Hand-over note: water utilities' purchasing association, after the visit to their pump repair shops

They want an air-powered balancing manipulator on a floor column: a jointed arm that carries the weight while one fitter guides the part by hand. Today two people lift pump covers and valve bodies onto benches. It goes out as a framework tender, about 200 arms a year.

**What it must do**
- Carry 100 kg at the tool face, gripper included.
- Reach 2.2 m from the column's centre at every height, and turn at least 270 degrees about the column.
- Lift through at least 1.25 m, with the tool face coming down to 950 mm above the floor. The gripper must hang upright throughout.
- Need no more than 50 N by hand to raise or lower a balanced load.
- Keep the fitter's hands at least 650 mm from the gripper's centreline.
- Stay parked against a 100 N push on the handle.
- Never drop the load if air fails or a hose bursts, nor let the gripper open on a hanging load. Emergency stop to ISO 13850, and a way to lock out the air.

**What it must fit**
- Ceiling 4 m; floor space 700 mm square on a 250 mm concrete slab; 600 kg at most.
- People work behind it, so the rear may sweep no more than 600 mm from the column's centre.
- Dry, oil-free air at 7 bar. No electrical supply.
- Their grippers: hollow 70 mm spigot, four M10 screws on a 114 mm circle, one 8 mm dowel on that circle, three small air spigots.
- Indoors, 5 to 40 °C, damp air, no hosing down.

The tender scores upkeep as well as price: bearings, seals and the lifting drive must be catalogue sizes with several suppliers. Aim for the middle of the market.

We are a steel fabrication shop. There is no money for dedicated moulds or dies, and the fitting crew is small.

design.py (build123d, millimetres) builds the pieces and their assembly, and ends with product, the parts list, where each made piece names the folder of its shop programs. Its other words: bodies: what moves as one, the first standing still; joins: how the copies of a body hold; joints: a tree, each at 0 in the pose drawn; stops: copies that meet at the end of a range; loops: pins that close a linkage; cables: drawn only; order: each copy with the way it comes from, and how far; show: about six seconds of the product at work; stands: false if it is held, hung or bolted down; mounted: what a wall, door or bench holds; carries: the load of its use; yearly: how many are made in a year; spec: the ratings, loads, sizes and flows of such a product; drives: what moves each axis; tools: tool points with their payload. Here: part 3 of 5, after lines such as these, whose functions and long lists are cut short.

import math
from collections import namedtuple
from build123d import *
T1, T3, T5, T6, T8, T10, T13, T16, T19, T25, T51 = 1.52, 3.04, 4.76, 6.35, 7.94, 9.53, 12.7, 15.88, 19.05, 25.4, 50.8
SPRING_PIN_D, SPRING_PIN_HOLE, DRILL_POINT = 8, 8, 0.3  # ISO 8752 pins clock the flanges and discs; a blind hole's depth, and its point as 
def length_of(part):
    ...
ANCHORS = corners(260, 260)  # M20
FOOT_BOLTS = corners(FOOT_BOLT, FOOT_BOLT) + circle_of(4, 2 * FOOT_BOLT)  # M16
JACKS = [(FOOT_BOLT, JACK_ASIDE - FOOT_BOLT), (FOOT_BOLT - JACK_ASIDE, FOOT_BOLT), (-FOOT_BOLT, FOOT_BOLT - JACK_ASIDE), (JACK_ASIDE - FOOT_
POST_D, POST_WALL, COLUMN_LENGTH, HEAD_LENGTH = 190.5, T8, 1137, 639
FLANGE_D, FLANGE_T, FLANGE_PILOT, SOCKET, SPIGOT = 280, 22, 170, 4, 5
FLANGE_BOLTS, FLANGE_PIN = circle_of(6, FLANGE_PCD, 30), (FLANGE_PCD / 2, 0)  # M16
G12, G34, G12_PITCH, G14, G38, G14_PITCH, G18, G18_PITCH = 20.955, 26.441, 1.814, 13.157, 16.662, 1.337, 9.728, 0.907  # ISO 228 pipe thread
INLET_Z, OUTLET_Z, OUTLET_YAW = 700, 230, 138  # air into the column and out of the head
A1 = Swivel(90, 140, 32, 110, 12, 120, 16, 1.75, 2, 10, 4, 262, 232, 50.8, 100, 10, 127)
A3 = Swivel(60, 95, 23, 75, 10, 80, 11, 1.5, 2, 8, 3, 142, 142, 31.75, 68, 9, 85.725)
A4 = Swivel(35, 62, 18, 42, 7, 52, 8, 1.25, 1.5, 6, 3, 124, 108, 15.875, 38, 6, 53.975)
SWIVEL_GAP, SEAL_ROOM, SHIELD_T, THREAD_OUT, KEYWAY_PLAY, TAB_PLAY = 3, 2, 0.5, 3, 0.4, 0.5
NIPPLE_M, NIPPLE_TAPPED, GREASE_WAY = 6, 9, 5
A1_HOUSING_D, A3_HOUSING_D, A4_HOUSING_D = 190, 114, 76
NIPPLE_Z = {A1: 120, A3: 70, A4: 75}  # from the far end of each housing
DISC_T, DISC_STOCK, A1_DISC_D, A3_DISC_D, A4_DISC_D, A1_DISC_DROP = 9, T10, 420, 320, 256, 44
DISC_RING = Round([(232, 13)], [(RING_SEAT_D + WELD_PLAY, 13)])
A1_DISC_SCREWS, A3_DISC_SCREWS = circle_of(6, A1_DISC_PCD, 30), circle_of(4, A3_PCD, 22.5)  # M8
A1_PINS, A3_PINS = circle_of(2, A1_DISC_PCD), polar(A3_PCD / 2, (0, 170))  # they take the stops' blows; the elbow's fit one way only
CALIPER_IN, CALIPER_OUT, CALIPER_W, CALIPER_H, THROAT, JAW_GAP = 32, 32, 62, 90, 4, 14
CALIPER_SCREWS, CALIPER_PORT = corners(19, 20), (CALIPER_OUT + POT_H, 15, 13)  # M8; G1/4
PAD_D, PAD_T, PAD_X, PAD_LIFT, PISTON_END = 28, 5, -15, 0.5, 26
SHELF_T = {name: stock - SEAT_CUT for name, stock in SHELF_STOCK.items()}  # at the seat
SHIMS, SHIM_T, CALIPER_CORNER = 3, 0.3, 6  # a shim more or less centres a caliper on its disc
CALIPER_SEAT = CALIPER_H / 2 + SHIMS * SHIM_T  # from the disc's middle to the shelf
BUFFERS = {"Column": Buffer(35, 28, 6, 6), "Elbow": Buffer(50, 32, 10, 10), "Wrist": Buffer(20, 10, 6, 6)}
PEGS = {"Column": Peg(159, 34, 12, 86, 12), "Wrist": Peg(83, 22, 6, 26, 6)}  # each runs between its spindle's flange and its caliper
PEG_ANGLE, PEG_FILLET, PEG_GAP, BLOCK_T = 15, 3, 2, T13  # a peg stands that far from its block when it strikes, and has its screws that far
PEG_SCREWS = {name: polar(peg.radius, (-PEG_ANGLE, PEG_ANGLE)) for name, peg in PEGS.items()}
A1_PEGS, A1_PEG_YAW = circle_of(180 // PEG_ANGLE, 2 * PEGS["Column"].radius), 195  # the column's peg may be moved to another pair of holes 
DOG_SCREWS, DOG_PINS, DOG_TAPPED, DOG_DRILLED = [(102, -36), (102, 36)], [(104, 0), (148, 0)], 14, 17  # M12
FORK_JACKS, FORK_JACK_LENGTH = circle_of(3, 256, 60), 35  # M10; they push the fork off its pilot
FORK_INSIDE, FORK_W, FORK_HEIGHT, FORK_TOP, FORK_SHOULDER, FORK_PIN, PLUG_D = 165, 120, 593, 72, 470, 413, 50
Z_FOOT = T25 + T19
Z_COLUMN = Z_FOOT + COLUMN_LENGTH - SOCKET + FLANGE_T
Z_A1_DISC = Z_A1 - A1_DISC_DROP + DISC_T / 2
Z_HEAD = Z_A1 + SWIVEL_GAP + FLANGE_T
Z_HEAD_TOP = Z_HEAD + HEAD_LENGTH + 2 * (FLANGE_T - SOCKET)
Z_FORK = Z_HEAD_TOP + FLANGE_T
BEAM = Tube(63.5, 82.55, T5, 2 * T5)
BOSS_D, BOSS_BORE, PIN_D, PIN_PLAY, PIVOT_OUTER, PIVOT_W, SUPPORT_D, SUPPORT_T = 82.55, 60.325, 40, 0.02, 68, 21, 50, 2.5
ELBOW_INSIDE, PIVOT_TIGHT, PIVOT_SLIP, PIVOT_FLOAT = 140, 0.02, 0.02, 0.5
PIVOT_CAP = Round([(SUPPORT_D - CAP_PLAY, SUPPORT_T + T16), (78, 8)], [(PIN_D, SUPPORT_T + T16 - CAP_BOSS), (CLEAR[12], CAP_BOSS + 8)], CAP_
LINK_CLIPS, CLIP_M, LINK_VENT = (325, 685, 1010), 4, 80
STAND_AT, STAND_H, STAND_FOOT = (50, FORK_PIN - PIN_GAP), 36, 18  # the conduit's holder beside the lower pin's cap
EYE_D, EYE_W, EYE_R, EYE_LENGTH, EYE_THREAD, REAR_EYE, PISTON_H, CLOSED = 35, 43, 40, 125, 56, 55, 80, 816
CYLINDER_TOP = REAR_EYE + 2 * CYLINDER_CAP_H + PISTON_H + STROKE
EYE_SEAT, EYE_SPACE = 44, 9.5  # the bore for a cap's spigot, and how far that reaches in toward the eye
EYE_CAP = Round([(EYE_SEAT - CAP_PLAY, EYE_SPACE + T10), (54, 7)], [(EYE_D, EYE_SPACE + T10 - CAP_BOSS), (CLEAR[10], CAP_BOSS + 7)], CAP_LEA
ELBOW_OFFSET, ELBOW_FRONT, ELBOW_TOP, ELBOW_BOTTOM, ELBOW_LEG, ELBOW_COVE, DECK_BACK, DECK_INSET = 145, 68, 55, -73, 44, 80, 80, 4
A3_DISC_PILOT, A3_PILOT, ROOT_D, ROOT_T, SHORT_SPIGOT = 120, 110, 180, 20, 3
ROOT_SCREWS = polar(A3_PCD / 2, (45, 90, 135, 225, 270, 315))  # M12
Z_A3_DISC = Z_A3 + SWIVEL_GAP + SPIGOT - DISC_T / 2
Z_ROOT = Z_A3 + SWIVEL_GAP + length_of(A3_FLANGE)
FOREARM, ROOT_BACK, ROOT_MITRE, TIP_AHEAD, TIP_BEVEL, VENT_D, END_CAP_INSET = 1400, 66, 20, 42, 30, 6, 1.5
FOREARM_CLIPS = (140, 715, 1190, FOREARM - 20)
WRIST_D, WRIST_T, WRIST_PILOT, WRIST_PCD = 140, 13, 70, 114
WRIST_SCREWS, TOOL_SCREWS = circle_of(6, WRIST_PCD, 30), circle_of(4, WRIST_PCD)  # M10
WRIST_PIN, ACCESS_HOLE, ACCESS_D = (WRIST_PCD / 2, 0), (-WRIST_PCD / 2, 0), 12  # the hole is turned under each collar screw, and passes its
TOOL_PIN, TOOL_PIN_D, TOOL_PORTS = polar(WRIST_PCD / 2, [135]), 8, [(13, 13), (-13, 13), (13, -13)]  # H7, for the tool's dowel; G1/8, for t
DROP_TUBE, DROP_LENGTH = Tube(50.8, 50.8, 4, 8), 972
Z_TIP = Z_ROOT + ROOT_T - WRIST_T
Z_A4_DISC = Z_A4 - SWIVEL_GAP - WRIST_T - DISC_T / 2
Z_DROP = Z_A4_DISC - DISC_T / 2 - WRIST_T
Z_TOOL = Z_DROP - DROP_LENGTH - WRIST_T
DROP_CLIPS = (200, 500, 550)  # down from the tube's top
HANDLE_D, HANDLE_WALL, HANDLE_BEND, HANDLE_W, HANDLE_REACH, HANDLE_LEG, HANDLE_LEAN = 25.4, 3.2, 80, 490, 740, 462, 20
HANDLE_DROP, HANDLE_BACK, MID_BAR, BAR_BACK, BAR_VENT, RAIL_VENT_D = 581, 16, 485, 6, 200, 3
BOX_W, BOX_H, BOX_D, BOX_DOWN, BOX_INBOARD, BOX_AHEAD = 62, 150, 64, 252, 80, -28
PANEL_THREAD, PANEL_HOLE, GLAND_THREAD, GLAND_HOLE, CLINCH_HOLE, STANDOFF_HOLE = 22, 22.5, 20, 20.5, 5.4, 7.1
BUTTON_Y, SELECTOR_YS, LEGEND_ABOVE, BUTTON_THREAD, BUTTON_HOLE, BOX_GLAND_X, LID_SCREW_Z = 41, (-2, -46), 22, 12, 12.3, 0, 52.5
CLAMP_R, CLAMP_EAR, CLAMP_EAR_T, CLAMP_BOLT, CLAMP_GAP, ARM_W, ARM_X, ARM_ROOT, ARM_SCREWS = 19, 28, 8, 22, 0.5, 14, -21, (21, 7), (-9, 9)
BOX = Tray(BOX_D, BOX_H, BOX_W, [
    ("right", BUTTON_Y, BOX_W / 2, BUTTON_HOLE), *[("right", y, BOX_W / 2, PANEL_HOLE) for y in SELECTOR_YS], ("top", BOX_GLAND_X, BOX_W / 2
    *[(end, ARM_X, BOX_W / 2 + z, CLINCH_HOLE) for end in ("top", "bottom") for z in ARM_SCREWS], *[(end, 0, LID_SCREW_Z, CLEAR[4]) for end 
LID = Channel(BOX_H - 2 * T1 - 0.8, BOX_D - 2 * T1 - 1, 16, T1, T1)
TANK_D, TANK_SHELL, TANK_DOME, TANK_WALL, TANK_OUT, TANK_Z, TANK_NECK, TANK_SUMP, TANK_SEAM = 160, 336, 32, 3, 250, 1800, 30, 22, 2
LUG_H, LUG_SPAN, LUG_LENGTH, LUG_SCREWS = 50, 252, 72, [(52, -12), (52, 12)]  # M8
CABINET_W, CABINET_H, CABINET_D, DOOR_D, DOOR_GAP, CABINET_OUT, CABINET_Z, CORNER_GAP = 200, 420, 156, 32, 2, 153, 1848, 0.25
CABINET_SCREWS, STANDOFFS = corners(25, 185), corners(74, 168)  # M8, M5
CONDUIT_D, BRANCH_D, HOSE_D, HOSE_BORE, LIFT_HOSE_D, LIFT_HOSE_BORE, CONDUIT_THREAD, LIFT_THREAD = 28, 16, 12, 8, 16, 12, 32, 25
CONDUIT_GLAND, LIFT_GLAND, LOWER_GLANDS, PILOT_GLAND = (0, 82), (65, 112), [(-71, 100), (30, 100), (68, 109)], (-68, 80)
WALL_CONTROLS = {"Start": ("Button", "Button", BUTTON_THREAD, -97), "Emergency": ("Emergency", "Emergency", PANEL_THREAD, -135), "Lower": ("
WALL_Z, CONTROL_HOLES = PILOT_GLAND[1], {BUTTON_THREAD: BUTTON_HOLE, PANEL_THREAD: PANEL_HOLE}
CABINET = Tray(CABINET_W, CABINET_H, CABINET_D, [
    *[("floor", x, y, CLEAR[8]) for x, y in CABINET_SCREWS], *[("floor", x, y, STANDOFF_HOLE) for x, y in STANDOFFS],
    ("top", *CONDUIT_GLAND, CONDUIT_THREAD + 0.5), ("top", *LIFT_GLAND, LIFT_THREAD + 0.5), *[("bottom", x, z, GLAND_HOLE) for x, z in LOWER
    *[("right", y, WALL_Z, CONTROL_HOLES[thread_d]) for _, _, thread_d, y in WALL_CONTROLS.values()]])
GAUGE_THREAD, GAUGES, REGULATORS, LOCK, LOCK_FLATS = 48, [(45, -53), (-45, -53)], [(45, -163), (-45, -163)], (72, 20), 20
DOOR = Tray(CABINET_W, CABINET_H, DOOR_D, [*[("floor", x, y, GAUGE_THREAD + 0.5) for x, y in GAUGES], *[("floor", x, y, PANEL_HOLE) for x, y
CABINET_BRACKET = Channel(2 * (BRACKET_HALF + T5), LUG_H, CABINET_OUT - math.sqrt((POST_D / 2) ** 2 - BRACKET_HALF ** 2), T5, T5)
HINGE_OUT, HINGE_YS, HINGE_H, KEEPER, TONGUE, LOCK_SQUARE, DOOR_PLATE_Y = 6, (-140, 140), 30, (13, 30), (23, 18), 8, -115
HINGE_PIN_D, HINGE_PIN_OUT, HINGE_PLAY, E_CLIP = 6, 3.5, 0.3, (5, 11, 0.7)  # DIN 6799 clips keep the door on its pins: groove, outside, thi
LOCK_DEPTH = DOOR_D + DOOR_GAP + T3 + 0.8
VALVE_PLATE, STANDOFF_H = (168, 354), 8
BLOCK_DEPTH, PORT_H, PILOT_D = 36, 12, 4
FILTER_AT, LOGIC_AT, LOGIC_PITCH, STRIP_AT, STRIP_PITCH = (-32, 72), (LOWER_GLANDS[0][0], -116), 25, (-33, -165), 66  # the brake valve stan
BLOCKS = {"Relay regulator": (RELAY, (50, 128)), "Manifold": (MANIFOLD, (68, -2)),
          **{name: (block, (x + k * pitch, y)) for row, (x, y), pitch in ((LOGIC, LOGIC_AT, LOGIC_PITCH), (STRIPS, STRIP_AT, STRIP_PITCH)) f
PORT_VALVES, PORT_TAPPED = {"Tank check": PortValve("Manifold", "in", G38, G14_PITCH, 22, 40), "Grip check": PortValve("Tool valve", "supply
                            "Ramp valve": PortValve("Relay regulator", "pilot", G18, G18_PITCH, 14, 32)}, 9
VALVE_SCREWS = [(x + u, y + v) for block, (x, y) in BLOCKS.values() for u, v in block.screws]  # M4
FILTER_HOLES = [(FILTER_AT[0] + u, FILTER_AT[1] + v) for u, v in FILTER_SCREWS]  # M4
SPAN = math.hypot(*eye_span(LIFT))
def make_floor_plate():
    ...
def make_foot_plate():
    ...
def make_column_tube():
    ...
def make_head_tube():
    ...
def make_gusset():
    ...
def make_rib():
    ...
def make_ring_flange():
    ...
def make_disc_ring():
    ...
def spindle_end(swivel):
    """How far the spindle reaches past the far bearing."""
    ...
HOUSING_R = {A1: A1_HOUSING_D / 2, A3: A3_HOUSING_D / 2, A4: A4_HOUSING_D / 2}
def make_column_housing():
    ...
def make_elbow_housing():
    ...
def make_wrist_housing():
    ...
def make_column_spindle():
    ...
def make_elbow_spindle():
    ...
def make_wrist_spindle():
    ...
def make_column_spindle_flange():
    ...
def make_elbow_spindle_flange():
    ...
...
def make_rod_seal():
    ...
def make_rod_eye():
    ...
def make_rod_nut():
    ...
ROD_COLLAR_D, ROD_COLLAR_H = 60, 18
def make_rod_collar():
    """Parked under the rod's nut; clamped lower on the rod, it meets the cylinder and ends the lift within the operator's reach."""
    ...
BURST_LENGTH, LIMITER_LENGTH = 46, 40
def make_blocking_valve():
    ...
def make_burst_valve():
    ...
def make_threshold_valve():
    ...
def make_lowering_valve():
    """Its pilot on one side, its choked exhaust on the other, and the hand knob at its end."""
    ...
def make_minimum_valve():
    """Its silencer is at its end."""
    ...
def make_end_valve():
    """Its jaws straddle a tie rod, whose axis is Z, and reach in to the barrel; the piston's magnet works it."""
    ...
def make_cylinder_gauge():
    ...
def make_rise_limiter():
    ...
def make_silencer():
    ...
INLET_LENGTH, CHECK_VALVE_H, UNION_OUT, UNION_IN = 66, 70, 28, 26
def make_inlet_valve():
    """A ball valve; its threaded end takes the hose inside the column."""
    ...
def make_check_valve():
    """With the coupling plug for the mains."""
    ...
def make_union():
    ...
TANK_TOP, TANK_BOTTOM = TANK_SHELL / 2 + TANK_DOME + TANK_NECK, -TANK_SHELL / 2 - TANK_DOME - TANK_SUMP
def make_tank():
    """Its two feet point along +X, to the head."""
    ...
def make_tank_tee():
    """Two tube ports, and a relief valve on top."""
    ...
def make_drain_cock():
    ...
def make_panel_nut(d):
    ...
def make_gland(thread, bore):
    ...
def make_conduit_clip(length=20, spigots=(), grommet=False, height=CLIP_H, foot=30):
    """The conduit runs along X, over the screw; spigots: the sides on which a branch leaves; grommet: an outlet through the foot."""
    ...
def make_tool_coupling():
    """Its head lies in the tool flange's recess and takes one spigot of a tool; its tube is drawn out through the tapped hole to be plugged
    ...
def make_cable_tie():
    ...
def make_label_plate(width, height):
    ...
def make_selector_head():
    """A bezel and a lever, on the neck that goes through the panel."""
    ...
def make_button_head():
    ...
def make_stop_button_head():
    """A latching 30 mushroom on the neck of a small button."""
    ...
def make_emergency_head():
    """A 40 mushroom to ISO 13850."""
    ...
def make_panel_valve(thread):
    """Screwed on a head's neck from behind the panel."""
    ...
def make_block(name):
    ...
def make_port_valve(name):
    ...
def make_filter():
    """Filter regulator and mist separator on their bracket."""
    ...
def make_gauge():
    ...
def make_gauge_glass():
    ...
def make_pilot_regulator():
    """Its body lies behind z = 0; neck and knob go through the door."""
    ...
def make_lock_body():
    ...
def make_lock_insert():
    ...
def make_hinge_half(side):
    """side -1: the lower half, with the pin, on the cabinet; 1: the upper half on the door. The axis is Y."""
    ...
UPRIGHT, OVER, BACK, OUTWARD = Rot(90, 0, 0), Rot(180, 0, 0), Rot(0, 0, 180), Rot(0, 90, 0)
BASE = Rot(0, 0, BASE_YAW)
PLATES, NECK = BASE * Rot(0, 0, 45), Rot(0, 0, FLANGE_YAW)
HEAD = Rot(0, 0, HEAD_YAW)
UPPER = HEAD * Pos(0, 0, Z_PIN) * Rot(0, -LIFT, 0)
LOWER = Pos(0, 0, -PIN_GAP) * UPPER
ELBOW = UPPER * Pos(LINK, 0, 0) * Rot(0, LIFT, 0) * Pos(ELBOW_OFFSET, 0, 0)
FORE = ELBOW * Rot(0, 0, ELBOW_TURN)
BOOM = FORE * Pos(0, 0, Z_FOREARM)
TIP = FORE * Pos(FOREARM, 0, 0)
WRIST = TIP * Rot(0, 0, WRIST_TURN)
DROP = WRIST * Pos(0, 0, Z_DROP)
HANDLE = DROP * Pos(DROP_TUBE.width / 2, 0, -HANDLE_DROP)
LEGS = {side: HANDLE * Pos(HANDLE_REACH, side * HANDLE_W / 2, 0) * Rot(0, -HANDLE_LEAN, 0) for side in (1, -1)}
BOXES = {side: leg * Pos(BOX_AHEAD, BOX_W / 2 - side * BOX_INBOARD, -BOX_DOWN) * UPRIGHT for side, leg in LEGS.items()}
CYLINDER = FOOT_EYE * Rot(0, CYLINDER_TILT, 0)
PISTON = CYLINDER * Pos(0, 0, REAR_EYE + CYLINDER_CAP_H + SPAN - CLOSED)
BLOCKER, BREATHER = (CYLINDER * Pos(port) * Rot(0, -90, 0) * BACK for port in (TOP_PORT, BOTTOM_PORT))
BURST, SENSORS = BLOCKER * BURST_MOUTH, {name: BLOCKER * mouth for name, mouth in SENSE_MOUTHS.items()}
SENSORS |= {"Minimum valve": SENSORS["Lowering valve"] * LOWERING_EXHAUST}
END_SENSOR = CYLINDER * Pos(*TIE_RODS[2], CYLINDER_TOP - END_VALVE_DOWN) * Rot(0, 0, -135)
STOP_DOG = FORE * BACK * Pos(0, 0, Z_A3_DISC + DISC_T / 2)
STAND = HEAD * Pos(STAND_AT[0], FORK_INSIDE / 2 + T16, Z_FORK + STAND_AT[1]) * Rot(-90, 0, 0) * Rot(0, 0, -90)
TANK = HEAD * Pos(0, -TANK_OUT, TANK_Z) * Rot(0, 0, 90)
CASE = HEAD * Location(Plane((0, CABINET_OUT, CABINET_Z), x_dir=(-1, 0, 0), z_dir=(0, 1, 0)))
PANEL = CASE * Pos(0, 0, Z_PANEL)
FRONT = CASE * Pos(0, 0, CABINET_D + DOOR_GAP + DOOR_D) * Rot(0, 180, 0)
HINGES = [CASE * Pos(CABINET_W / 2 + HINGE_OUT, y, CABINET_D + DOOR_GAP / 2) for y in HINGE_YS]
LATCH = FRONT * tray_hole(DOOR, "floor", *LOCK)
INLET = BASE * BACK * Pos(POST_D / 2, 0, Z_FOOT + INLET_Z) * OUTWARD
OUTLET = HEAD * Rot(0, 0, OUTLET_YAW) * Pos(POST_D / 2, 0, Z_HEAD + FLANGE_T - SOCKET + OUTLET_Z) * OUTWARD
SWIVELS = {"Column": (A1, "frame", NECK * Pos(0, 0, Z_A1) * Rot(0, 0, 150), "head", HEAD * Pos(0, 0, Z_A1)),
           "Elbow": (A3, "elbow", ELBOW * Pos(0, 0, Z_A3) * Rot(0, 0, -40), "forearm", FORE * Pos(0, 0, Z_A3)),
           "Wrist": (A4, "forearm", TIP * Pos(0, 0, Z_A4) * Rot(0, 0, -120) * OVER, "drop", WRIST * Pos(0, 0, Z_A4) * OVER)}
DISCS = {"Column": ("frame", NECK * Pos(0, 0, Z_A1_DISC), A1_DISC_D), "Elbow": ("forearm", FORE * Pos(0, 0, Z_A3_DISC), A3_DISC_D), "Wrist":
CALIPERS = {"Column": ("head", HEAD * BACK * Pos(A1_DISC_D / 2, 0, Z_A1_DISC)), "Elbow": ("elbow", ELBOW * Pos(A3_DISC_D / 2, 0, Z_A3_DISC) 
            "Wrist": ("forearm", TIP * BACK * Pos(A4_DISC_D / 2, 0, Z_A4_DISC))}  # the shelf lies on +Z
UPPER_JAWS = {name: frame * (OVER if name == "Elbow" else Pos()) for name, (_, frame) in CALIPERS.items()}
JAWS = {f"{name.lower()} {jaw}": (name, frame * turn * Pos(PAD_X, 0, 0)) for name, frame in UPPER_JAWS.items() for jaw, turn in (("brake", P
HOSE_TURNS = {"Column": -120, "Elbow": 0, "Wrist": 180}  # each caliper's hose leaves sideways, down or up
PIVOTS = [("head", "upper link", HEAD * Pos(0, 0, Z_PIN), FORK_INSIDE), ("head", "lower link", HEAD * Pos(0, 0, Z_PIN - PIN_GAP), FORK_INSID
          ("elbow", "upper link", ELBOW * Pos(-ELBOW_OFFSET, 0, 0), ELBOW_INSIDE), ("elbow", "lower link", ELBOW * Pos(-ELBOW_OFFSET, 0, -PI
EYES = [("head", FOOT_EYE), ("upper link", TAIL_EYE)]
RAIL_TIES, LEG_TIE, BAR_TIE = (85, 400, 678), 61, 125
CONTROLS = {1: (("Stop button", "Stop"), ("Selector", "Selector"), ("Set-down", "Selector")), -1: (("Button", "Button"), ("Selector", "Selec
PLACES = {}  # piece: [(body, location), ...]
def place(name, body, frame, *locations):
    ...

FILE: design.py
def spots(points, z, turn=Pos()):
    return [Pos(x, y, z) * turn for x, y in points]


def pair(inside, thickness):
    """Two upright plates, one on each side."""
    return Pos(0, inside / 2 + thickness, 0) * UPRIGHT, Pos(0, -inside / 2, 0) * UPRIGHT


def sides(y):
    """On both sides, with Z pointing out."""
    return Pos(0, y, 0) * Rot(-90, 0, 0), Pos(0, -y, 0) * UPRIGHT


def across(part):
    """A turned piece, centred on Y."""
    return Pos(0, length_of(part) / 2, 0) * UPRIGHT


def behind(wall=T1):
    """From a hole's outer mouth to its inner one, with Z pointing in."""
    return Pos(0, 0, -wall) * OVER


def place_column():
    place("Floor plate", "frame", PLATES)
    place("Anchor", "frame", PLATES, *spots(ANCHORS, ANCHOR_LENGTH))
    place("Anchor washer", "frame", PLATES, *spots(ANCHORS, T25))
    place("Anchor nut", "frame", PLATES, *spots(ANCHORS, T25 + WASHERS[20][2]))
    place("Foot plate", "frame", PLATES * Pos(0, 0, T25))
    place("Foot washer", "frame", PLATES, *spots(FOOT_BOLTS, Z_FOOT))
    place("Foot screw", "frame", PLATES, *spots(FOOT_BOLTS, Z_FOOT + WASHERS[16][2]))
    place("Jack screw", "frame", PLATES, *spots(JACKS, T25 + 30))
    place("Column tube", "frame", BASE * BACK * Pos(0, 0, Z_FOOT))
    place("Inlet valve", "frame", INLET)
    place("Check valve", "frame", INLET * Pos(0, 0, INLET_LENGTH))
    place("Gusset", "frame", BASE, *[Rot(0, 0, 90 * k) * Pos(POST_D / 2, T13 / 2, Z_FOOT) * UPRIGHT for k in range(4)])
    place("Rib", "frame", NECK, *[Rot(0, 0, 60 * k) * Pos(POST_D / 2, -T10 / 2, Z_COLUMN - FLANGE_T) * Rot(-90, 0, 0) for k in range(6)])
    place("Rib", "frame", NECK, *[Rot(0, 0, 60 * k) * Pos(A1_HOUSING_D / 2, T10 / 2, Z_COLUMN + FLANGE_T) * UPRIGHT for k in range(6)])
    place("Ring flange", "frame", NECK * Pos(0, 0, Z_COLUMN), OVER, Pos())
    place("Disc ring", "frame", NECK * Pos(0, 0, Z_A1_DISC - DISC_T / 2 - length_of(DISC_RING)))
    place("Disc screw", "frame", NECK, *spots(A1_DISC_SCREWS, Z_A1_DISC + DISC_T / 2))
    place("Column disc pin", "frame", NECK, *spots(A1_PINS, Z_A1_DISC + DISC_T / 2 - SPRING_PINS["Column disc pin"]))
    for body, joint in (("frame", NECK * Pos(0, 0, Z_COLUMN)), ("head", HEAD * Pos(0, 0, Z_HEAD)), ("head", HEAD * Pos(0, 0, Z_HEAD_TOP))):
        place("Flange pin", body, joint * Pos(*FLANGE_PIN, -SPRING_PINS["Flange pin"] / 2))
        place("Bolt washer", body, joint, *spots(FLANGE_BOLTS, FLANGE_T))
        place("Flange bolt", body, joint, *spots(FLANGE_BOLTS, FLANGE_T + WASHERS[16][2]))
        place("Nut washer", body, joint, *spots(FLANGE_BOLTS, -FLANGE_T, OVER))
        place("Flange nut", body, joint, *spots(FLANGE_BOLTS, -FLANGE_T - WASHERS[16][2], OVER))


def place_swivels():
    for name, (swivel, fixed, outer, turning, inner) in SWIVELS.items():
        cones = Pos(0, 0, -swivel.seal_w - SEAL_ROOM) * OVER, Pos(0, 0, -swivel.span)
        end = inner * Pos(0, 0, -swivel.span) * OVER
        place(f"{name} housing", fixed, outer * Pos(0, 0, -swivel.length))
        place("Grease nipple", fixed, outer * Pos(HOUSING_R[swivel], 0, NIPPLE_Z[swivel] - swivel.length) * OUTWARD)
        place(f"{name} cup", fixed, outer, *cones)
        place(f"{name} seal", fixed, outer * Pos(0, 0, -swivel.seal_w))
        place(f"{name} cone", turning, inner, *cones)
        place(f"{name} spindle", turning, inner * Pos(0, 0, -swivel.span - spindle_end(swivel)))
        place(f"{name} spindle flange", turning, inner * Pos(0, 0, SWIVEL_GAP))
        place(f"{name} shield", turning, end)
        place(f"{name} tab washer", turning, end * Pos(0, 0, SHIELD_T))
        place(f"{name} lock nut", turning, end * Pos(0, 0, SHIELD_T + swivel.washer))
        body, middle, diameter = DISCS[name]
        place(f"{name} disc", body, middle * Pos(0, 0, -DISC_T / 2))
        body, caliper = CALIPERS[name]
        place("Caliper", body, UPPER_JAWS[name])
        place("Hose elbow" if name == "Column" else "Conduit elbow", body, UPPER_JAWS[name] * Pos(CALIPER_PORT) * OUTWARD * Rot(0, 0, HOSE_TURNS[name]))
        place("Caliper shim", body, caliper, *[Pos(0, 0, CALIPER_H / 2 + k * SHIM_T) for k in range(SHIMS)])
        place("Long caliper screw" if name == "Elbow" else "Caliper screw", body, caliper, *spots(CALIPER_SCREWS, CALIPER_SEAT + SHELF_T[name]))
        if name == "Column":
            place("Column shelf", body, caliper * Pos(0, 0, CALIPER_SEAT))
        else:
            shelf_frame = caliper * Pos(-diameter / 2, 0, CALIPER_SEAT)
            place(f"{name} shelf", body, shelf_frame)
            place("Shelf gusset", body, shelf_frame * Pos(HOUSING_R[swivel], T6 / 2, SHELF_T[name]) * UPRIGHT)
    for body, (_, jaw) in JAWS.items():
        place("Brake piston", body, jaw)
        place("Brake pad", body, jaw * Pos(0, 0, DISC_T / 2 + PAD_LIFT))


def place_stops():
    for name, block, screw_name, yaw in (("Column", "Stop block", "Peg screw", A1_PEG_YAW), ("Wrist", "Wrist block", "Wrist peg screw", 0)):
        (body, middle, diameter), (holder, caliper) = DISCS[name], CALIPERS[name]
        peg, axis = middle * Rot(0, 0, yaw) * Pos(0, 0, DISC_T / 2), caliper * Pos(-diameter / 2, 0, 0)
        place(f"{name} peg", body, peg)
        place(screw_name, body, peg, *spots(PEG_SCREWS[name], PEGS[name].foot))
        place(block, holder, axis * Pos(0, BLOCK_T / 2, 0) * UPRIGHT)
        for x, z in BLOCK_HOLES[name]:
            place(f"{name} buffer", holder, axis * Pos(x, 0, z), *sides(BLOCK_T / 2))
    place("Stop dog", "forearm", STOP_DOG)
    place("Dog screw", "forearm", STOP_DOG, *spots(DOG_SCREWS, T51))
    place("Elbow buffer", "forearm", STOP_DOG, *DOG_FACES)

def place_head():
    place("Ring flange", "head", HEAD, Pos(0, 0, Z_HEAD), Pos(0, 0, Z_HEAD_TOP) * OVER)
    place("Head tube", "head", HEAD * Rot(0, 0, OUTLET_YAW) * Pos(0, 0, Z_HEAD + FLANGE_T - SOCKET))
    place("Head union", "head", OUTLET)
    place("Cylinder bracket", "head", HEAD * BACK * Pos(0, 0, Z_HEAD + FLANGE_T), *pair(BEAM.width, T10))
    place("Fork flange", "head", HEAD * Pos(0, 0, Z_HEAD_TOP - SPIGOT))
    place("Fork jack screw", "head", HEAD, *spots(FORK_JACKS, Z_HEAD_TOP + FORK_JACK_LENGTH))
    place("Fork foot", "head", HEAD * Pos(0, 0, Z_FORK))
    place("Fork plug", "head", HEAD * Pos(0, 0, Z_FORK + T19))
    place("Fork plate", "head", HEAD * Pos(0, 0, Z_FORK), *pair(FORK_INSIDE, T16))
    lugs = (LUG_SPAN / 2, -LUG_SPAN / 2)
    place("Tank lug", "head", HEAD * Rot(0, 0, -90), *[Pos(POST_D / 2, T13 / 2, TANK_Z + z) * UPRIGHT for z in lugs])
    place("Tank", "head", TANK)
    place("Tank screw", "head", TANK, *[Pos(TANK_OUT - POST_D / 2 - x, T13 / 2 + T5, z + y) * Rot(-90, 0, 0) for z in lugs for x, y in LUG_SCREWS])
    place("Tank tee", "head", TANK * Pos(0, 0, TANK_TOP))
    place("Drain cock", "head", TANK * Pos(0, 0, TANK_BOTTOM) * OVER)


def place_cabinet():
    place("Cabinet bracket", "head", CASE, *[Pos(0, y, 0) * Rot(0, 180, 0) for _, y in CABINET_SCREWS[::2]])
    place("Cabinet", "head", CASE)
    place("Cabinet screw", "head", CASE, *spots(CABINET_SCREWS, T1))
    place("Cabinet nut", "head", CASE, *spots(CABINET_SCREWS, -CABINET_BRACKET.thickness, OVER))
    place("Lock keeper", "head", CASE * Pos(T1 - CABINET_W / 2, LOCK[1], CABINET_D - T3))
    place("Standoff", "head", CASE, *spots(STANDOFFS, 0))
    place("Valve plate", "head", CASE * Pos(0, 0, STANDOFF_H))
    place("Plate screw", "head", PANEL, *spots(STANDOFFS, 0))
    place("Filter regulator", "head", PANEL * Pos(*FILTER_AT))
    for name, (_, at) in BLOCKS.items():
        place(name, "head", PANEL * Pos(*at))
    for name, valve in PORT_VALVES.items():
        block, at = BLOCKS[valve.block]
        place(name, "head", PANEL * Pos(*at) * Pos(*block.ports[valve.port][:2], BLOCK_DEPTH))
    for head, valve, _, y in WALL_CONTROLS.values():
        mouth = CASE * tray_hole(CABINET, "right", y, WALL_Z)
        place(f"{head} head", "head", mouth)
        place(f"{valve} valve", "head", mouth * behind())
    place("Valve screw", "head", PANEL, *spots(VALVE_SCREWS, BLOCK_DEPTH))
    place("Filter screw", "head", PANEL, *spots(FILTER_HOLES, 3))
    for name, face, at in (("Conduit", "top", CONDUIT_GLAND), ("Lift", "top", LIFT_GLAND), *[("Hose", "bottom", at) for at in LOWER_GLANDS]):
        mouth = CASE * tray_hole(CABINET, face, *at)
        place(f"{name} gland", "head", mouth)
        place(f"{name} gland nut", "head", mouth * behind())
    mouth = CASE * tray_hole(CABINET, "right", *PILOT_GLAND)
    place("Pilot gland", "head", mouth)
    place("Hose gland nut", "head", mouth * behind())
    place("Hinge pin", "head", Pos(), *HINGES)
    place("Hinge socket", "door", Pos(), *HINGES)
    place("Hinge clip", "head", Pos(), *[hinge * Pos(0, HINGE_H + HINGE_PLAY, 0) * Rot(-90, 0, 0) * BACK for hinge in HINGES])
    place("Door", "door", FRONT)
    place("Door plate", "door", FRONT, *[tray_hole(DOOR, "floor", x, DOOR_PLATE_Y) for x, _ in GAUGES])
    for gauge, regulator in zip(GAUGES, REGULATORS):
        gauge, regulator = (FRONT * tray_hole(DOOR, "floor", *at) for at in (gauge, regulator))
        place("Gauge", "door", gauge)
        place("Gauge glass", "door", gauge)
        place("Gauge nut", "door", gauge * behind())
        place("Pilot regulator", "door", regulator * Pos(0, 0, -T1))
        place("Regulator nut", "door", regulator)
    place("Lock body", "door", LATCH)
    place("Lock body nut", "door", LATCH * behind())
    place("Lock insert", "lock", LATCH)
    place("Lock tongue", "lock", LATCH * Pos(0, 0, -LOCK_DEPTH - T3))
    place("Tongue screw", "lock", LATCH * behind(LOCK_DEPTH + T3))


def place_lift():
    place("Upper link", "upper link", UPPER)
    place("Lower link", "lower link", LOWER)
    place("Tail plate", "upper link", UPPER, *pair(BEAM.width, T10))
    for holder, link, middle, inside in PIVOTS:
        name, boss, spacer, pivot = ("Fork", FORK_BOSS, FORK_SLEEVE, FORK_PIVOT) if holder == "head" else ("Elbow", ELBOW_BOSS, ELBOW_SLEEVE, ELBOW_PIVOT)
        place(f"{name} boss", link, middle * across(boss))
        place(f"{name} sleeve", holder, middle * across(spacer))
        place(f"{name} pin", holder, middle * across(pivot))
        place("Pivot outer ring", link, middle, *sides(inside / 2 - SUPPORT_T - PIVOT_W))
        place("Pivot inner ring", holder, middle, *sides(inside / 2 - SUPPORT_T - PIVOT_W))
        place("Pivot cap", holder, middle, *sides(inside / 2 - SUPPORT_T))
        place("Pivot screw", holder, middle, *sides(inside / 2 - SUPPORT_T + length_of(PIVOT_CAP)))
    for body, middle in EYES:
        place("Cylinder pin", body, middle * across(EYE_PIVOT))
        place("Cylinder pin cap", body, middle, *sides(BEAM.width / 2 - EYE_SPACE))
        place("Cylinder pin screw", body, middle, *sides(BEAM.width / 2 - EYE_SPACE + length_of(EYE_CAP)))
    place("Cylinder body", "barrel", CYLINDER)
    place("Rod seal", "barrel", CYLINDER * Pos(0, 0, CYLINDER_TOP + 30))
    place("Blocking valve", "barrel", BLOCKER)
    place("Burst valve", "barrel", BURST)
    for name, mouth in SENSORS.items():
        place(name, "barrel", mouth)
    place("End valve", "barrel", END_SENSOR)
    place("Rise limiter", "barrel", BREATHER)
    place("Silencer", "barrel", BREATHER * Pos(0, 0, LIMITER_LENGTH))
    (low, width), (band, _), (high, _) = PISTON_GROOVES
    place("Cylinder rod", "rod", PISTON)
    place("Piston seal", "rod", PISTON, Pos(0, 0, low + width) * OVER, Pos(0, 0, high))
    place("Wear band", "rod", PISTON * Pos(0, 0, band))
    place("Rod collar", "rod", PISTON * Pos(0, 0, ROD_TOP - ROD_THREAD_LENGTH - ROD_COLLAR_H))
    place("Rod eye", "rod", CYLINDER * Pos(0, 0, SPAN))
    place("Rod nut", "rod", CYLINDER * Pos(0, 0, SPAN - EYE_LENGTH) * OVER)


def place_forearm():
    place("Elbow plate", "elbow", ELBOW, *pair(ELBOW_INSIDE, T16))
    place("Elbow deck", "elbow", ELBOW, Pos(0, 0, ELBOW_BOTTOM + DECK_INSET), Pos(0, 0, ELBOW_TOP - T13))
    place("Rating plate", "elbow", ELBOW * Pos(-12, 0, -18) * sides(ELBOW_INSIDE / 2 + T16)[0])
    place("Disc screw", "forearm", FORE, *spots(A3_DISC_SCREWS, Z_A3_DISC - DISC_T / 2, OVER))
    place("Elbow disc pin", "forearm", FORE, *spots(A3_PINS + DOG_PIN_HOLES, Z_A3_DISC - DISC_T / 2))
    place("Root flange", "forearm", FORE * Pos(0, 0, Z_ROOT - SHORT_SPIGOT))
    place("Root screw", "forearm", FORE, *spots(ROOT_SCREWS, Z_ROOT + ROOT_T))
    place("Forearm tube", "forearm", BOOM)
    place("Doubler", "forearm", BOOM, *pair(BEAM.width, T6))
    place("Root cap", "forearm", BOOM * Pos(-ROOT_BACK, 0, 0) * Rot(0, ROOT_MITRE - 90, 0))
    place("Tip cap", "forearm", BOOM * Pos(TIP_X + T3, 0, TIP_KNEE - TIP_SETBACK) * Rot(0, -90, 0))
    place("Tip flange", "forearm", TIP * Pos(0, 0, Z_TIP))
    place("Wrist collar", "forearm", TIP * Pos(0, 0, Z_TIP - WRIST_T))
    place("Flange pin", "forearm", TIP * Pos(*WRIST_PIN, Z_TIP - SPRING_PINS["Flange pin"] / 2))
    place("Wrist pin", "drop", WRIST * Pos(*WRIST_PIN, Z_A4_DISC - SPRING_PINS["Wrist pin"] / 2))
    for body, frame, z, screw_name in (("forearm", TIP, Z_TIP - WRIST_T, "Collar screw"), ("drop", WRIST, Z_DROP, "Drop screw")):
        place("Wrist washer", body, frame, *spots(WRIST_SCREWS, z, OVER))
        place(screw_name, body, frame, *spots(WRIST_SCREWS, z - WASHERS[10][2], OVER))
    faces = {"upper link": [UPPER * Pos(x, 0, BEAM.height / 2) for x in LINK_CLIPS], "forearm": [BOOM * Pos(x, 0, BEAM.height / 2) for x in FOREARM_CLIPS],
             "drop": [DROP * Pos(DROP_TUBE.width / 2, 0, -z) * OUTWARD for z in DROP_CLIPS]}
    for body, (*clips, last) in faces.items():
        place("Conduit clip", body, Pos(), *clips)
        place("Conduit tee" if body == "drop" else "Conduit branch", body, last)
        place("Clip screw", body, Pos(), *[face * Pos(0, 0, 4) for face in (*clips, last)])
    place("Conduit stand", "head", STAND)
    place("Clip screw", "head", STAND * Pos(0, 0, 4))


def place_handle():
    place("Drop flange", "drop", DROP * Pos(0, 0, WRIST_T) * OVER)
    place("Drop tube", "drop", DROP)
    place("Tool flange", "drop", WRIST * Pos(0, 0, Z_TOOL))
    place("Tool coupling", "drop", WRIST, *spots(TOOL_PORTS, Z_TOOL + SOCKET))
    place("Tool screw", "drop", WRIST, *spots(TOOL_SCREWS, Z_TOOL + WRIST_T))  # parked in the bare flange; a tool is screwed on from below
    place("Handle loop", "drop", HANDLE)
    place("Cross bar", "drop", HANDLE, *[Pos(x, 0, 0) * Rot(0, 0, 90) * UPRIGHT for x in (0, MID_BAR)])
    for side, leg in LEGS.items():
        box, middle = BOXES[side], leg * Pos(0, 0, -BOX_DOWN)
        place("Rail cap", "drop", HANDLE * Pos(-HANDLE_BACK, side * HANDLE_W / 2, 0) * Rot(0, -90, 0))
        place("Cable tie", "drop", HANDLE, Pos(0, side * BAR_TIE, 0) * Rot(0, -90, 0) * UPRIGHT, *[Pos(x, side * HANDLE_W / 2, 0) * Rot(0, -90, 0) for x in RAIL_TIES])
        place("Cable tie", "drop", leg, Pos(0, 0, -LEG_TIE))
        for end, z, arm_z in (("top", BOX_H / 2 - T10, BOX_H / 2), ("bottom", -BOX_H / 2, -BOX_H / 2 - T3)):
            place("Clamp half", "drop", middle * Pos(0, 0, z))
            place("Clamp base", "drop", middle * Pos(0, 0, z) * BACK)
            place("Box arm", "drop", middle * Pos(0, 0, arm_z) * Rot(0, 0, -90 * side) * (Pos(0, 0, T3) * OVER if side > 0 else Pos()))
            for y in (-CLAMP_BOLT, CLAMP_BOLT):
                place("Clamp screw", "drop", middle * Pos(CLAMP_GAP + CLAMP_EAR_T, y, z + T10 / 2) * OUTWARD)
            for offset in ARM_SCREWS:
                mouth = box * tray_hole(BOX, end, ARM_X, BOX_W / 2 + offset)
                place("Arm screw", "drop", mouth * Pos(0, 0, T3))
                place("Arm nut", "drop", mouth * behind())
            mouth = box * tray_hole(BOX, end, 0, LID_SCREW_Z)
            place("Lid screw", "drop", mouth)
            place("Lid nut", "drop", mouth * behind((BOX_H - LID.width) / 2 + T1))
        place("Valve box", "drop", box)
        place("Box lid", "drop", box * Pos(0, 0, BOX_W) * OVER * Rot(0, 0, 90))
        mouth = box * tray_hole(BOX, "top", BOX_GLAND_X, BOX_W / 2)
        place("Box gland", "drop", mouth)
        place("Box gland nut", "drop", mouth * behind())
        for (head, valve), y in zip(CONTROLS[side], (BUTTON_Y, *SELECTOR_YS)):
            mouth = box * tray_hole(BOX, "right", y, BOX_W / 2)
            place(f"{head} head", "drop", mouth * BACK)
            place(f"{valve} valve", "drop", mouth * behind())
            place("Legend plate", "drop", mouth * Pos(0, LEGEND_ABOVE, 0))


for section in (place_column, place_swivels, place_stops, place_head, place_cabinet, place_lift, place_forearm, place_handle):
    section()


def copies(name, shape):
    return [location * shape for _, location in PLACES[name]]


if __name__ == "__main__":
    assembly = Compound(children=[
        *copies("Floor plate", make_floor_plate()),  # Floor plate
        *copies("Anchor", make_anchor()),  # Anchor
        *copies("Anchor washer", make_washer(20)),  # Anchor washer
        *copies("Anchor nut", make_nut(20)),  # Anchor nut
        *copies("Foot plate", make_foot_plate()),  # Foot plate
        *copies("Foot washer", make_washer(16)),  # Foot washer
        *copies("Foot screw", make_socket_screw(16, 40)),  # Foot screw
        *copies("Jack screw", make_socket_screw(12, 30)),  # Jack screw
        *copies("Column tube", make_column_tube()),  # Column tube
        *copies("Inlet valve", make_inlet_valve()),  # Inlet valve
        *copies("Check valve", make_check_valve()),  # Check valve
        *copies("Gusset", make_gusset()),  # Gusset
        *copies("Rib", make_rib()),  # Rib
        *copies("Ring flange", make_ring_flange()),  # Ring flange
        *copies("Disc ring", make_disc_ring()),  # Disc ring
        *copies("Disc screw", make_button_screw(8, 20)),  # Disc screw
        *copies("Column disc pin", make_spring_pin(SPRING_PINS["Column disc pin"])),  # Column disc pin
        *copies("Flange pin", make_spring_pin(SPRING_PINS["Flange pin"])),  # Flange pin
        *copies("Bolt washer", make_washer(16)),  # Bolt washer
        *copies("Flange bolt", make_flange_bolt()),  # Flange bolt
        *copies("Nut washer", make_washer(16)),  # Nut washer
        *copies("Flange nut", make_nut(16)),  # Flange nut
        *copies("Column housing", make_column_housing()),  # Column housing
        *copies("Grease nipple", make_nipple()),  # Grease nipple
        *copies("Column cup", make_cup(A1)),  # Column cup
        *copies("Column seal", make_seal(A1)),  # Column seal
        *copies("Column cone", make_cone(A1)),  # Column cone
        *copies("Column spindle", make_column_spindle()),  # Column spindle
        *copies("Column spindle flange", make_column_spindle_flange()),  # Column spindle flange
        *copies("Column shield", make_shield(A1)),  # Column shield
        *copies("Column tab washer", make_tab_washer(A1)),  # Column tab washer
        *copies("Column lock nut", make_lock_nut(A1)),  # Column lock nut
        *copies("Column disc", make_column_disc()),  # Column disc
        *copies("Caliper", make_caliper()),  # Caliper
        *copies("Hose elbow", make_hose_elbow()),  # Hose elbow
        *copies("Brake piston", make_brake_piston()),  # Brake piston
        *copies("Brake pad", make_brake_pad()),  # Brake pad
        *copies("Caliper shim", make_caliper_shim()),  # Caliper shim
        *copies("Caliper screw", make_socket_screw(8, 25)),  # Caliper screw
        *copies("Column shelf", make_column_shelf()),  # Column shelf
        *copies("Column peg", make_column_peg()),  # Column peg
        *copies("Peg screw", make_sunk_screw(12, 25)),  # Peg screw
        *copies("Stop block", make_stop_block()),  # Stop block
        *copies("Column buffer", make_buffer("Column")),  # Column buffer
        *copies("Elbow housing", make_elbow_housing()),  # Elbow housing
        *copies("Elbow cup", make_cup(A3)),  # Elbow cup
        *copies("Elbow seal", make_seal(A3)),  # Elbow seal
        *copies("Elbow cone", make_cone(A3)),  # Elbow cone
        *copies("Elbow spindle", make_elbow_spindle()),  # Elbow spindle
        *copies("Elbow spindle flange", make_elbow_spindle_flange()),  # Elbow spindle flange
        *copies("Elbow shield", make_shield(A3)),  # Elbow shield
        *copies("Elbow tab washer", make_tab_washer(A3)),  # Elbow tab washer
        *copies("Elbow lock nut", make_lock_nut(A3)),  # Elbow lock nut
        *copies("Elbow disc", make_elbow_disc()),  # Elbow disc
        *copies("Elbow disc pin", make_spring_pin(SPRING_PINS["Elbow disc pin"])),  # Elbow disc pin
        *copies("Stop dog", make_stop_dog()),  # Stop dog
        *copies("Dog screw", make_socket_screw(12, 60)),  # Dog screw
        *copies("Elbow buffer", make_buffer("Elbow")),  # Elbow buffer
        *copies("Conduit elbow", make_hose_elbow()),  # Conduit elbow
        *copies("Long caliper screw", make_socket_screw(8, 35)),  # Long caliper screw
        *copies("Elbow shelf", make_elbow_shelf()),  # Elbow shelf
        *copies("Shelf gusset", make_shelf_gusset()),  # Shelf gusset
        *copies("Wrist housing", make_wrist_housing()),  # Wrist housing
        *copies("Wrist cup", make_cup(A4)),  # Wrist cup
        *copies("Wrist seal", make_seal(A4)),  # Wrist seal
        *copies("Wrist cone", make_cone(A4)),  # Wrist cone
        *copies("Wrist spindle", make_wrist_spindle()),  # Wrist spindle
        *copies("Wrist spindle flange", make_wrist_spindle_flange()),  # Wrist spindle flange
        *copies("Wrist shield", make_shield(A4)),  # Wrist shield
        *copies("Wrist tab washer", make_tab_washer(A4)),  # Wrist tab washer
        *copies("Wrist lock nut", make_lock_nut(A4)),  # Wrist lock nut
        *copies("Wrist disc", make_wrist_disc()),  # Wrist disc
        *copies("Wrist pin", make_spring_pin(SPRING_PINS["Wrist pin"])),  # Wrist pin
        *copies("Wrist peg", make_wrist_peg()),  # Wrist peg
        *copies("Wrist peg screw", make_sunk_screw(6, 16)),  # Wrist peg screw
        *copies("Wrist block", make_wrist_block()),  # Wrist block
        *copies("Wrist buffer", make_buffer("Wrist")),  # Wrist buffer
        *copies("Wrist shelf", make_wrist_shelf()),  # Wrist shelf
        *copies("Head tube", make_head_tube()),  # Head tube
        *copies("Head union", make_union()),  # Head union
        *copies("Cylinder bracket", make_cylinder_bracket()),  # Cylinder bracket
        *copies("Fork flange", make_fork_flange()),  # Fork flange
        *copies("Fork jack screw", make_socket_screw(10, FORK_JACK_LENGTH)),  # Fork jack screw
        *copies("Fork foot", make_fork_foot()),  # Fork foot
        *copies("Fork plug", make_plug()),  # Fork plug
        *copies("Fork plate", make_fork_plate()),  # Fork plate
        *copies("Tank lug", make_tank_lug()),  # Tank lug
        *copies("Tank", make_tank()),  # Tank
        *copies("Tank screw", make_socket_screw(8, 16)),  # Tank screw
        *copies("Tank tee", make_tank_tee()),  # Tank tee
        *copies("Drain cock", make_drain_cock()),  # Drain cock
        *copies("Cabinet bracket", make_cabinet_bracket()),  # Cabinet bracket
        *copies("Cabinet", make_cabinet()),  # Cabinet
        *copies("Cabinet screw", make_button_screw(8, 20)),  # Cabinet screw
        *copies("Cabinet nut", make_nylon_nut(8)),  # Cabinet nut
        *copies("Lock keeper", make_lock_keeper()),  # Lock keeper
        *copies("Standoff", make_standoff()),  # Standoff
        *copies("Valve plate", make_valve_plate()),  # Valve plate
        *copies("Plate screw", make_button_screw(5, 10)),  # Plate screw
        *copies("Filter regulator", make_filter()),  # Filter regulator
        *copies("Relay regulator", make_block("Relay regulator")),  # Relay regulator
        *copies("Manifold", make_block("Manifold")),  # Manifold
        *copies("Brake valve", make_block("Brake valve")),  # Brake valve
        *copies("Tool valve", make_block("Tool valve")),  # Tool valve
        *copies("Part valve", make_block("Part valve")),  # Part valve
        *copies("Load valve", make_block("Load valve")),  # Load valve
        *copies("Interlock valve", make_block("Interlock valve")),  # Interlock valve
        *copies("Run valve", make_block("Run valve")),  # Run valve
        *copies("Timer valve", make_block("Timer valve")),  # Timer valve
        *copies("Lift valve", make_block("Lift valve")),  # Lift valve
        *copies("Tank check", make_port_valve("Tank check")),  # Tank check
        *copies("Grip check", make_port_valve("Grip check")),  # Grip check
        *copies("Ramp valve", make_port_valve("Ramp valve")),  # Ramp valve
        *copies("Emergency head", make_emergency_head()),  # Emergency head
        *copies("Emergency valve", make_panel_valve(PANEL_THREAD)),  # Emergency valve
        *copies("Valve screw", make_socket_screw(4, 40)),  # Valve screw
        *copies("Filter screw", make_button_screw(4, 8)),  # Filter screw
        *copies("Conduit gland", make_gland(CONDUIT_THREAD, CONDUIT_D)),  # Conduit gland
        *copies("Conduit gland nut", make_panel_nut(CONDUIT_THREAD)),  # Conduit gland nut
        *copies("Lift gland", make_gland(LIFT_THREAD, LIFT_HOSE_D)),  # Lift gland
        *copies("Lift gland nut", make_panel_nut(LIFT_THREAD)),  # Lift gland nut
        *copies("Hose gland", make_gland(GLAND_THREAD, HOSE_D)),  # Hose gland
        *copies("Hose gland nut", make_panel_nut(GLAND_THREAD)),  # Hose gland nut
        *copies("Pilot gland", make_gland(GLAND_THREAD, 10)),  # Pilot gland
        *copies("Hinge pin", make_hinge_half(-1)),  # Hinge pin
        *copies("Hinge socket", make_hinge_half(1)),  # Hinge socket
        *copies("Hinge clip", make_e_clip()),  # Hinge clip
        *copies("Door", make_door()),  # Door
        *copies("Door plate", make_label_plate(40, 14)),  # Door plate
        *copies("Gauge", make_gauge()),  # Gauge
        *copies("Gauge glass", make_gauge_glass()),  # Gauge glass
        *copies("Gauge nut", make_panel_nut(GAUGE_THREAD)),  # Gauge nut
        *copies("Pilot regulator", make_pilot_regulator()),  # Pilot regulator
        *copies("Regulator nut", make_panel_nut(PANEL_THREAD)),  # Regulator nut
        *copies("Lock body", make_lock_body()),  # Lock body
        *copies("Lock body nut", make_panel_nut(PANEL_THREAD)),  # Lock body nut
        *copies("Lock insert", make_lock_insert()),  # Lock insert
        *copies("Lock tongue", make_lock_tongue()),  # Lock tongue
        *copies("Tongue screw", make_button_screw(6, 10)),  # Tongue screw
        *copies("Upper link", make_upper_link()),  # Upper link
        *copies("Lower link", make_lower_link()),  # Lower link
        *copies("Tail plate", make_tail_plate()),  # Tail plate
        *copies("Fork boss", make_fork_boss()),  # Fork boss
        *copies("Fork sleeve", make_fork_sleeve()),  # Fork sleeve
        *copies("Fork pin", make_fork_pin()),  # Fork pin
        *copies("Pivot outer ring", make_pivot_outer()),  # Pivot outer ring
        *copies("Pivot inner ring", make_pivot_inner()),  # Pivot inner ring
        *copies("Pivot cap", make_pivot_cap()),  # Pivot cap
        *copies("Pivot screw", make_sunk_screw(12, 30)),  # Pivot screw
        *copies("Elbow boss", make_elbow_boss()),  # Elbow boss
        *copies("Elbow sleeve", make_elbow_sleeve()),  # Elbow sleeve
        *copies("Elbow pin", make_elbow_pin()),  # Elbow pin
        *copies("Cylinder pin", make_cylinder_pin()),  # Cylinder pin
        *copies("Cylinder pin cap", make_cylinder_pin_cap()),  # Cylinder pin cap
        *copies("Cylinder pin screw", make_sunk_screw(10, 25)),  # Cylinder pin screw
        *copies("Cylinder body", make_cylinder_body()),  # Cylinder body
        *copies("Rod seal", make_rod_seal()),  # Rod seal
        *copies("Blocking valve", make_blocking_valve()),  # Blocking valve
        *copies("Burst valve", make_burst_valve()),  # Burst valve
        *copies("Threshold valve", make_threshold_valve()),  # Threshold valve
        *copies("Lowering valve", make_lowering_valve()),  # Lowering valve
        *copies("Minimum valve", make_minimum_valve()),  # Minimum valve
        *copies("End valve", make_end_valve()),  # End valve
        *copies("Cylinder gauge", make_cylinder_gauge()),  # Cylinder gauge
        *copies("Rise limiter", make_rise_limiter()),  # Rise limiter
        *copies("Silencer", make_silencer()),  # Silencer
        *copies("Cylinder rod", make_cylinder_rod()),  # Cylinder rod
        *copies("Piston seal", make_piston_seal()),  # Piston seal
        *copies("Wear band", make_wear_band()),  # Wear band
        *copies("Rod collar", make_rod_collar()),  # Rod collar
        *copies("Rod eye", make_rod_eye()),  # Rod eye
        *copies("Rod nut", make_rod_nut()),  # Rod nut
        *copies("Elbow plate", make_elbow_plate()),  # Elbow plate
        *copies("Elbow deck", make_elbow_deck()),  # Elbow deck
        *copies("Rating plate", make_label_plate(110, 68)),  # Rating plate
        *copies("Root flange", make_root_flange()),  # Root flange
        *copies("Root screw", make_socket_screw(12, 40)),  # Root screw
        *copies("Forearm tube", make_forearm_tube()),  # Forearm tube
        *copies("Doubler", make_doubler()),  # Doubler

        *copies("Root cap", make_root_cap()),  # Root cap
        *copies("Tip cap", make_tip_cap()),  # Tip cap
        *copies("Tip flange", make_tip_flange()),  # Tip flange
        *copies("Wrist collar", make_wrist_collar()),  # Wrist collar
        *copies("Wrist washer", make_washer(10)),  # Wrist washer
        *copies("Collar screw", make_socket_screw(10, 25)),  # Collar screw
        *copies("Drop screw", make_socket_screw(10, 35)),  # Drop screw
        *copies("Conduit clip", make_conduit_clip()),  # Conduit clip
        *copies("Conduit stand", make_conduit_clip(height=STAND_H, foot=STAND_FOOT)),  # Conduit stand
        *copies("Conduit branch", make_conduit_clip(44, (1,))),  # Conduit branch
        *copies("Clip screw", make_button_screw(CLIP_M, 8)),  # Clip screw
        *copies("Conduit tee", make_conduit_clip(36, (1, -1), grommet=True)),  # Conduit tee
        *copies("Drop flange", make_drop_flange()),  # Drop flange
        *copies("Drop tube", make_drop_tube()),  # Drop tube
        *copies("Tool flange", make_tool_flange()),  # Tool flange
        *copies("Tool coupling", make_tool_coupling()),  # Tool coupling
        *copies("Tool screw", make_socket_screw(10, 12)),  # Tool screw
        *copies("Handle loop", make_handle_loop()),  # Handle loop
        *copies("Cross bar", make_cross_bar()),  # Cross bar
        *copies("Rail cap", make_rail_cap()),  # Rail cap
        *copies("Cable tie", make_cable_tie()),  # Cable tie
        *copies("Clamp half", make_clamp_half()),  # Clamp half
        *copies("Clamp base", make_clamp_base()),  # Clamp base
        *copies("Box arm", make_box_arm()),  # Box arm
        *copies("Clamp screw", make_socket_screw(5, 16)),  # Clamp screw
        *copies("Arm screw", make_button_screw(4, 8)),  # Arm screw
        *copies("Arm nut", make_clinch_nut()),  # Arm nut
        *copies("Lid screw", make_button_screw(4, 6)),  # Lid screw
        *copies("Lid nut", make_clinch_nut()),  # Lid nut
        *copies("Valve box", make_valve_box()),  # Valve box
        *copies("Box lid", make_box_lid()),  # Box lid
        *copies("Box gland", make_gland(GLAND_THREAD, BRANCH_D)),  # Box gland
        *copies("Box gland nut", make_panel_nut(GLAND_THREAD)),  # Box gland nut
        *copies("Button head", make_button_head()),  # Button head
        *copies("Stop button head", make_stop_button_head()),  # Stop button head
        *copies("Button valve", make_panel_valve(BUTTON_THREAD)),  # Button valve
        *copies("Stop valve", make_panel_valve(BUTTON_THREAD)),  # Stop valve
        *copies("Legend plate", make_label_plate(40, 14)),  # Legend plate
        *copies("Selector head", make_selector_head()),  # Selector head
        *copies("Selector valve", make_panel_valve(PANEL_THREAD)),  # Selector valve
        *copies("Set-down head", make_selector_head()),  # Set-down head
        *copies("Set-down valve", make_panel_valve(PANEL_THREAD)),  # Set-down valve
    ])


# ---- The product

YELLOW, GREY, ZINC, BLACK = "#ffc20a paint", "#d8dcde paint", "zinc steel", "blackened steel"
S235, S355, DC01, ALLOY, STAINLESS = "mild steel S235", "structural steel S355", "steel DC01", "alloy steel 42CrMo4", "stainless steel 304"
MADE = [
    (S235, YELLOW, ["Floor plate", "Foot plate", "Column tube", "Gusset", "Rib", "Ring flange", "Disc ring", "Shelf gusset", "Head tube", "Fork flange",
                    "Fork foot", "Fork plate", "Tank lug", "Cabinet bracket", "Lock keeper", "Elbow plate", "Elbow deck", "Root flange", "Doubler", "Root cap", "Tip cap", "Tip flange", "Wrist collar",
                    "Drop flange", "Drop tube", "Tool flange", "Rail cap"]),
    (S355, YELLOW, [*[f"{name} {kind}" for name in SWIVELS for kind in ("housing", "shelf")], "Cylinder bracket", "Upper link", "Lower link", "Tail plate", "Fork boss", "Elbow boss", "Forearm tube", "Handle loop", "Cross bar", "Stop block", "Wrist block"]),
    (S355, ZINC, [*[f"{name} {kind}" for name in SWIVELS for kind in ("spindle", "spindle flange", "disc")], "Stop dog", "Wrist peg"]),
    (S235, ZINC, ["Pivot cap", "Cylinder pin cap", "Fork sleeve", "Elbow sleeve", "Valve plate", "Lock tongue"]),
    (ALLOY, BLACK, ["Fork pin", "Elbow pin", "Cylinder pin", "Column peg"]),
    (STAINLESS, "stainless steel", ["Clamp half", "Clamp base", "Box arm", "Caliper shim"]),
    (DC01, YELLOW, ["Cabinet", "Door"]),
    (DC01, GREY, ["Valve box", "Box lid"])]
# Screws are class 8.8 with class 8 nuts, those of the dog and calipers 12.9, countersunk ones 10.9; plain nuts and tapped holes take medium threadlocker
STANDARD = {
    BLACK: {"Anchor": "ROD M20x55", "Anchor washer": "ISO7089 M20", "Anchor nut": "ISO4032 M20", "Foot washer": "ISO7089 M16", "Foot screw": "ISO4762 M16x40", "Jack screw": "ISO4762 M12x30",
            "Flange bolt": "ISO4017 M16x70", "Bolt washer": "ISO7089 M16", "Nut washer": "ISO7089 M16", "Flange nut": "ISO4032 M16", "Fork jack screw": "ISO4762 M10x35", "Peg screw": "ISO10642 M12x25", "Dog screw": "ISO4762 M12x60",
            "Disc screw": "ISO7380 M8x20", "Wrist peg screw": "ISO10642 M6x16", "Caliper screw": "ISO4762 M8x25", "Long caliper screw": "ISO4762 M8x35",
            "Tank screw": "ISO4762 M8x16", "Root screw": "ISO4762 M12x40", "Wrist washer": "ISO7089 M10", "Collar screw": "ISO4762 M10x25", "Drop screw": "ISO4762 M10x35", "Tool screw": "ISO4762 M10x12",
            "Clip screw": "ISO7380 M4x8", "Hinge clip": "DIN6799 5"},
    ZINC: {"Cabinet screw": "ISO7380 M8x20", "Cabinet nut": "ISO7040 M8", "Standoff": "STANDOFF M5x8", "Plate screw": "ISO7380 M5x10", "Valve screw": "ISO4762 M4x40", "Filter screw": "ISO7380 M4x8", "Tongue screw": "ISO7380 M6x10",
           "Pivot screw": "ISO10642 M12x30", "Cylinder pin screw": "ISO10642 M10x25", "Clamp screw": "ISO4762 M5x16", "Arm screw": "ISO7380 M4x8", "Arm nut": "CLINCH M4",
           "Lid screw": "ISO7380 M4x6", "Lid nut": "CLINCH M4"}}


def thread(male, d, pitch, start, end):
    start, end = ([0, 0, p] if isinstance(p, (int, float)) else list(p) for p in (start, end))
    return {"male": male, "d": d, "pitch": pitch, "from": start, "to": end}


def unit(name, material, finish, grams, *threads, **words):
    return {"bought": name, "material": material, "finish": finish, "grams": grams, **({"threads": list(threads)} if threads else {}), **words}


def panel_nut(d, finish="black plastic"):
    return unit(f"panel nut M{d}x1.5", "PA6" if "plastic" in finish else "brass", finish, d // 5, thread(False, d, 1.5, 0, 5))


def gland(d, hose, kind="cable"):
    return unit(f"{kind} gland M{d}x1.5 for {hose} mm", "PA6", "black plastic", d, thread(True, d, 1.5, 0, -9))


def block_unit(name, words, finish, grams):
    ports = BLOCKS[name][0].ports
    holes = [thread(False, valve.thread, valve.pitch, (*ports[valve.port][:2], BLOCK_DEPTH), (*ports[valve.port][:2], BLOCK_DEPTH - PORT_TAPPED)) for valve in PORT_VALVES.values() if valve.block == name]
    return {name: unit(words, "aluminium", finish, grams, *holes)}


def port_unit(name, words, grams):
    return {name: unit(words, "brass", "nickel", grams, thread(True, PORT_VALVES[name].thread, PORT_VALVES[name].pitch, 0, 2 - PORT_TAPPED))}


def buffer_unit(name, kind, joules, pitch, grams):
    d, height, thread_d, stud = BUFFERS[name]
    return unit(f"{kind} buffer {d} x {height} on a steel plate with M{thread_d} stud, {joules} J", "TPU", "black rubber", grams, thread(True, thread_d, pitch, 0, -stud))


AIR_CYLINDER = "ISO 15552 air cylinder 160 x 320, rod extended 40, low friction, cushioned, magnetic piston, 10 bar, with MP6 rear eye"
CALIPER_UNIT = "fixed disc brake caliper 4000 N, spring-applied through a wedge on two pistons, released by its 50 mm air cylinder at 5 bar"
PIVOT_BEARING, CAM_LOCK, GAUGE_UNIT = "double-row ball bearing 3008-2RS 40x68x21", "quarter-turn cam lock M22 with friction detent", "panel pressure gauge 50 mm, 0 to 10 bar"
SILVER, BRIGHT, PALE, STEEL_BLUE = "aluminium", "chrome", "light grey paint", "#3c5a96 paint"
UNITS = {
    "Check valve": unit("check valve G1/2 with coupling plug, 10 bar", "brass", "nickel", 140, thread(True, G12, G12_PITCH, 0, -12)),
    "Inlet valve": unit("lockable, venting shut-off ball valve G1/2, 10 bar", "brass", "nickel", 280, thread(True, G12, G12_PITCH, 0, -12), thread(False, G12, G12_PITCH, INLET_LENGTH, INLET_LENGTH - 14)),
    "Head union": unit("push-in bulkhead union G1/2 for 12 mm hose", "brass", "nickel", 70, thread(True, G12, G12_PITCH, 0, -12)),
    "Grease nipple": unit("grease nipple DIN 71412 M6", "steel", ZINC, 4, thread(True, NIPPLE_M, 1, 0, -6)),
    "Caliper": unit(CALIPER_UNIT, "ductile iron", SILVER, 2100, thread(False, G14, G14_PITCH, CALIPER_PORT, (CALIPER_PORT[0] - 11, *CALIPER_PORT[1:])),
                    *[thread(False, 8, 1.25, (x, y, side * CALIPER_H / 2), (x, y, side * (CALIPER_H / 2 - 15))) for x, y in CALIPER_SCREWS for side in (1, -1)]),
    "Hose elbow": unit("swivel push-in elbow G1/4 for 12 mm hose", "PA6", "black plastic", 25, thread(True, G14, G14_PITCH, 0, -9)),
    "Conduit elbow": unit("swivel push-in elbow G1/4 for 4 mm tube, with a cuff for 16 mm conduit", "PA6", "black plastic", 25, thread(True, G14, G14_PITCH, 0, -9)),
    "Brake piston": unit(CALIPER_UNIT, "steel", "steel", 75),
    "Brake pad": unit(CALIPER_UNIT, "sintered bronze", "dark grey metal", 18),
    "Column buffer": buffer_unit("Column", "cellular polyurethane", 35, 1, 30), "Elbow buffer": buffer_unit("Elbow", "cellular polyurethane", 80, 1.5, 85),
    "Wrist buffer": buffer_unit("Wrist", "90 Shore A polyurethane", 4, 1, 10),
    **{name: unit(f"slotted spring pin ISO 8752 {SPRING_PIN_D} x {length}", "spring steel", BLACK, round(length / 4)) for name, length in SPRING_PINS.items()},
    "Fork plug": unit("domed, ribbed plug for a 50 mm hole", "rubber EPDM", "black rubber", 18),
    "Tank": unit("certified air receiver 7 L, 10 bar, with feet", "steel", YELLOW, 5200, thread(False, G14, G14_PITCH, TANK_TOP, TANK_TOP - 14), thread(False, G14, G14_PITCH, TANK_BOTTOM, TANK_BOTTOM + 14)),
    "Tank tee": unit("push-in tee G1/4 with relief valve 8 bar", "brass", "brass", 90, thread(True, G14, G14_PITCH, 0, -10)),
    "Drain cock": unit("drain cock G1/4", "brass", "brass", 50, thread(True, G14, G14_PITCH, 0, -10)),
    "Filter regulator": unit("filter regulator G1/2 with mist separator and reverse flow, push-in 12 mm, 10 bar", "aluminium", PALE, 950),
    **block_unit("Relay regulator", "air-piloted precision regulator, push-in 12 mm inlet and 16 mm outlet, G1/8 pilot port, 0.1 to 7 bar", PALE, 620),
    **block_unit("Manifold", "air manifold, G3/8 inlet and 8 push-in ports", SILVER, 330),
    **block_unit("Brake valve", "air-piloted 3/2 valve G1/8, normally closed, with three outlets", STEEL_BLUE, 160),
    **block_unit("Tool valve", "air-piloted 5/2 memory valve M5, close dominant, with two closing outlets", STEEL_BLUE, 160),
    **block_unit("Part valve", "three-input AND valve M5, with two outlets", PALE, 150),
    **block_unit("Load valve", "air-piloted double 3/2 memory selector valve M5, reset dominant", STEEL_BLUE, 170),
    **block_unit("Interlock valve", "pneumatic logic block M5 with one OR, one NOT and two AND elements", PALE, 170),
    **block_unit("Run valve", "self-holding 3/2 start valve G1/8, normally closed, with three outlets on its holding port", STEEL_BLUE, 160),
    **block_unit("Timer valve", "pneumatic 3/2 time delay valve M5, normally closed, 0 to 5 s, set to 0.5 s", PALE, 110),
    **block_unit("Lift valve", "venting pressure sequence valve M5, 1 to 8 bar, set to 5.8 bar", PALE, 110),
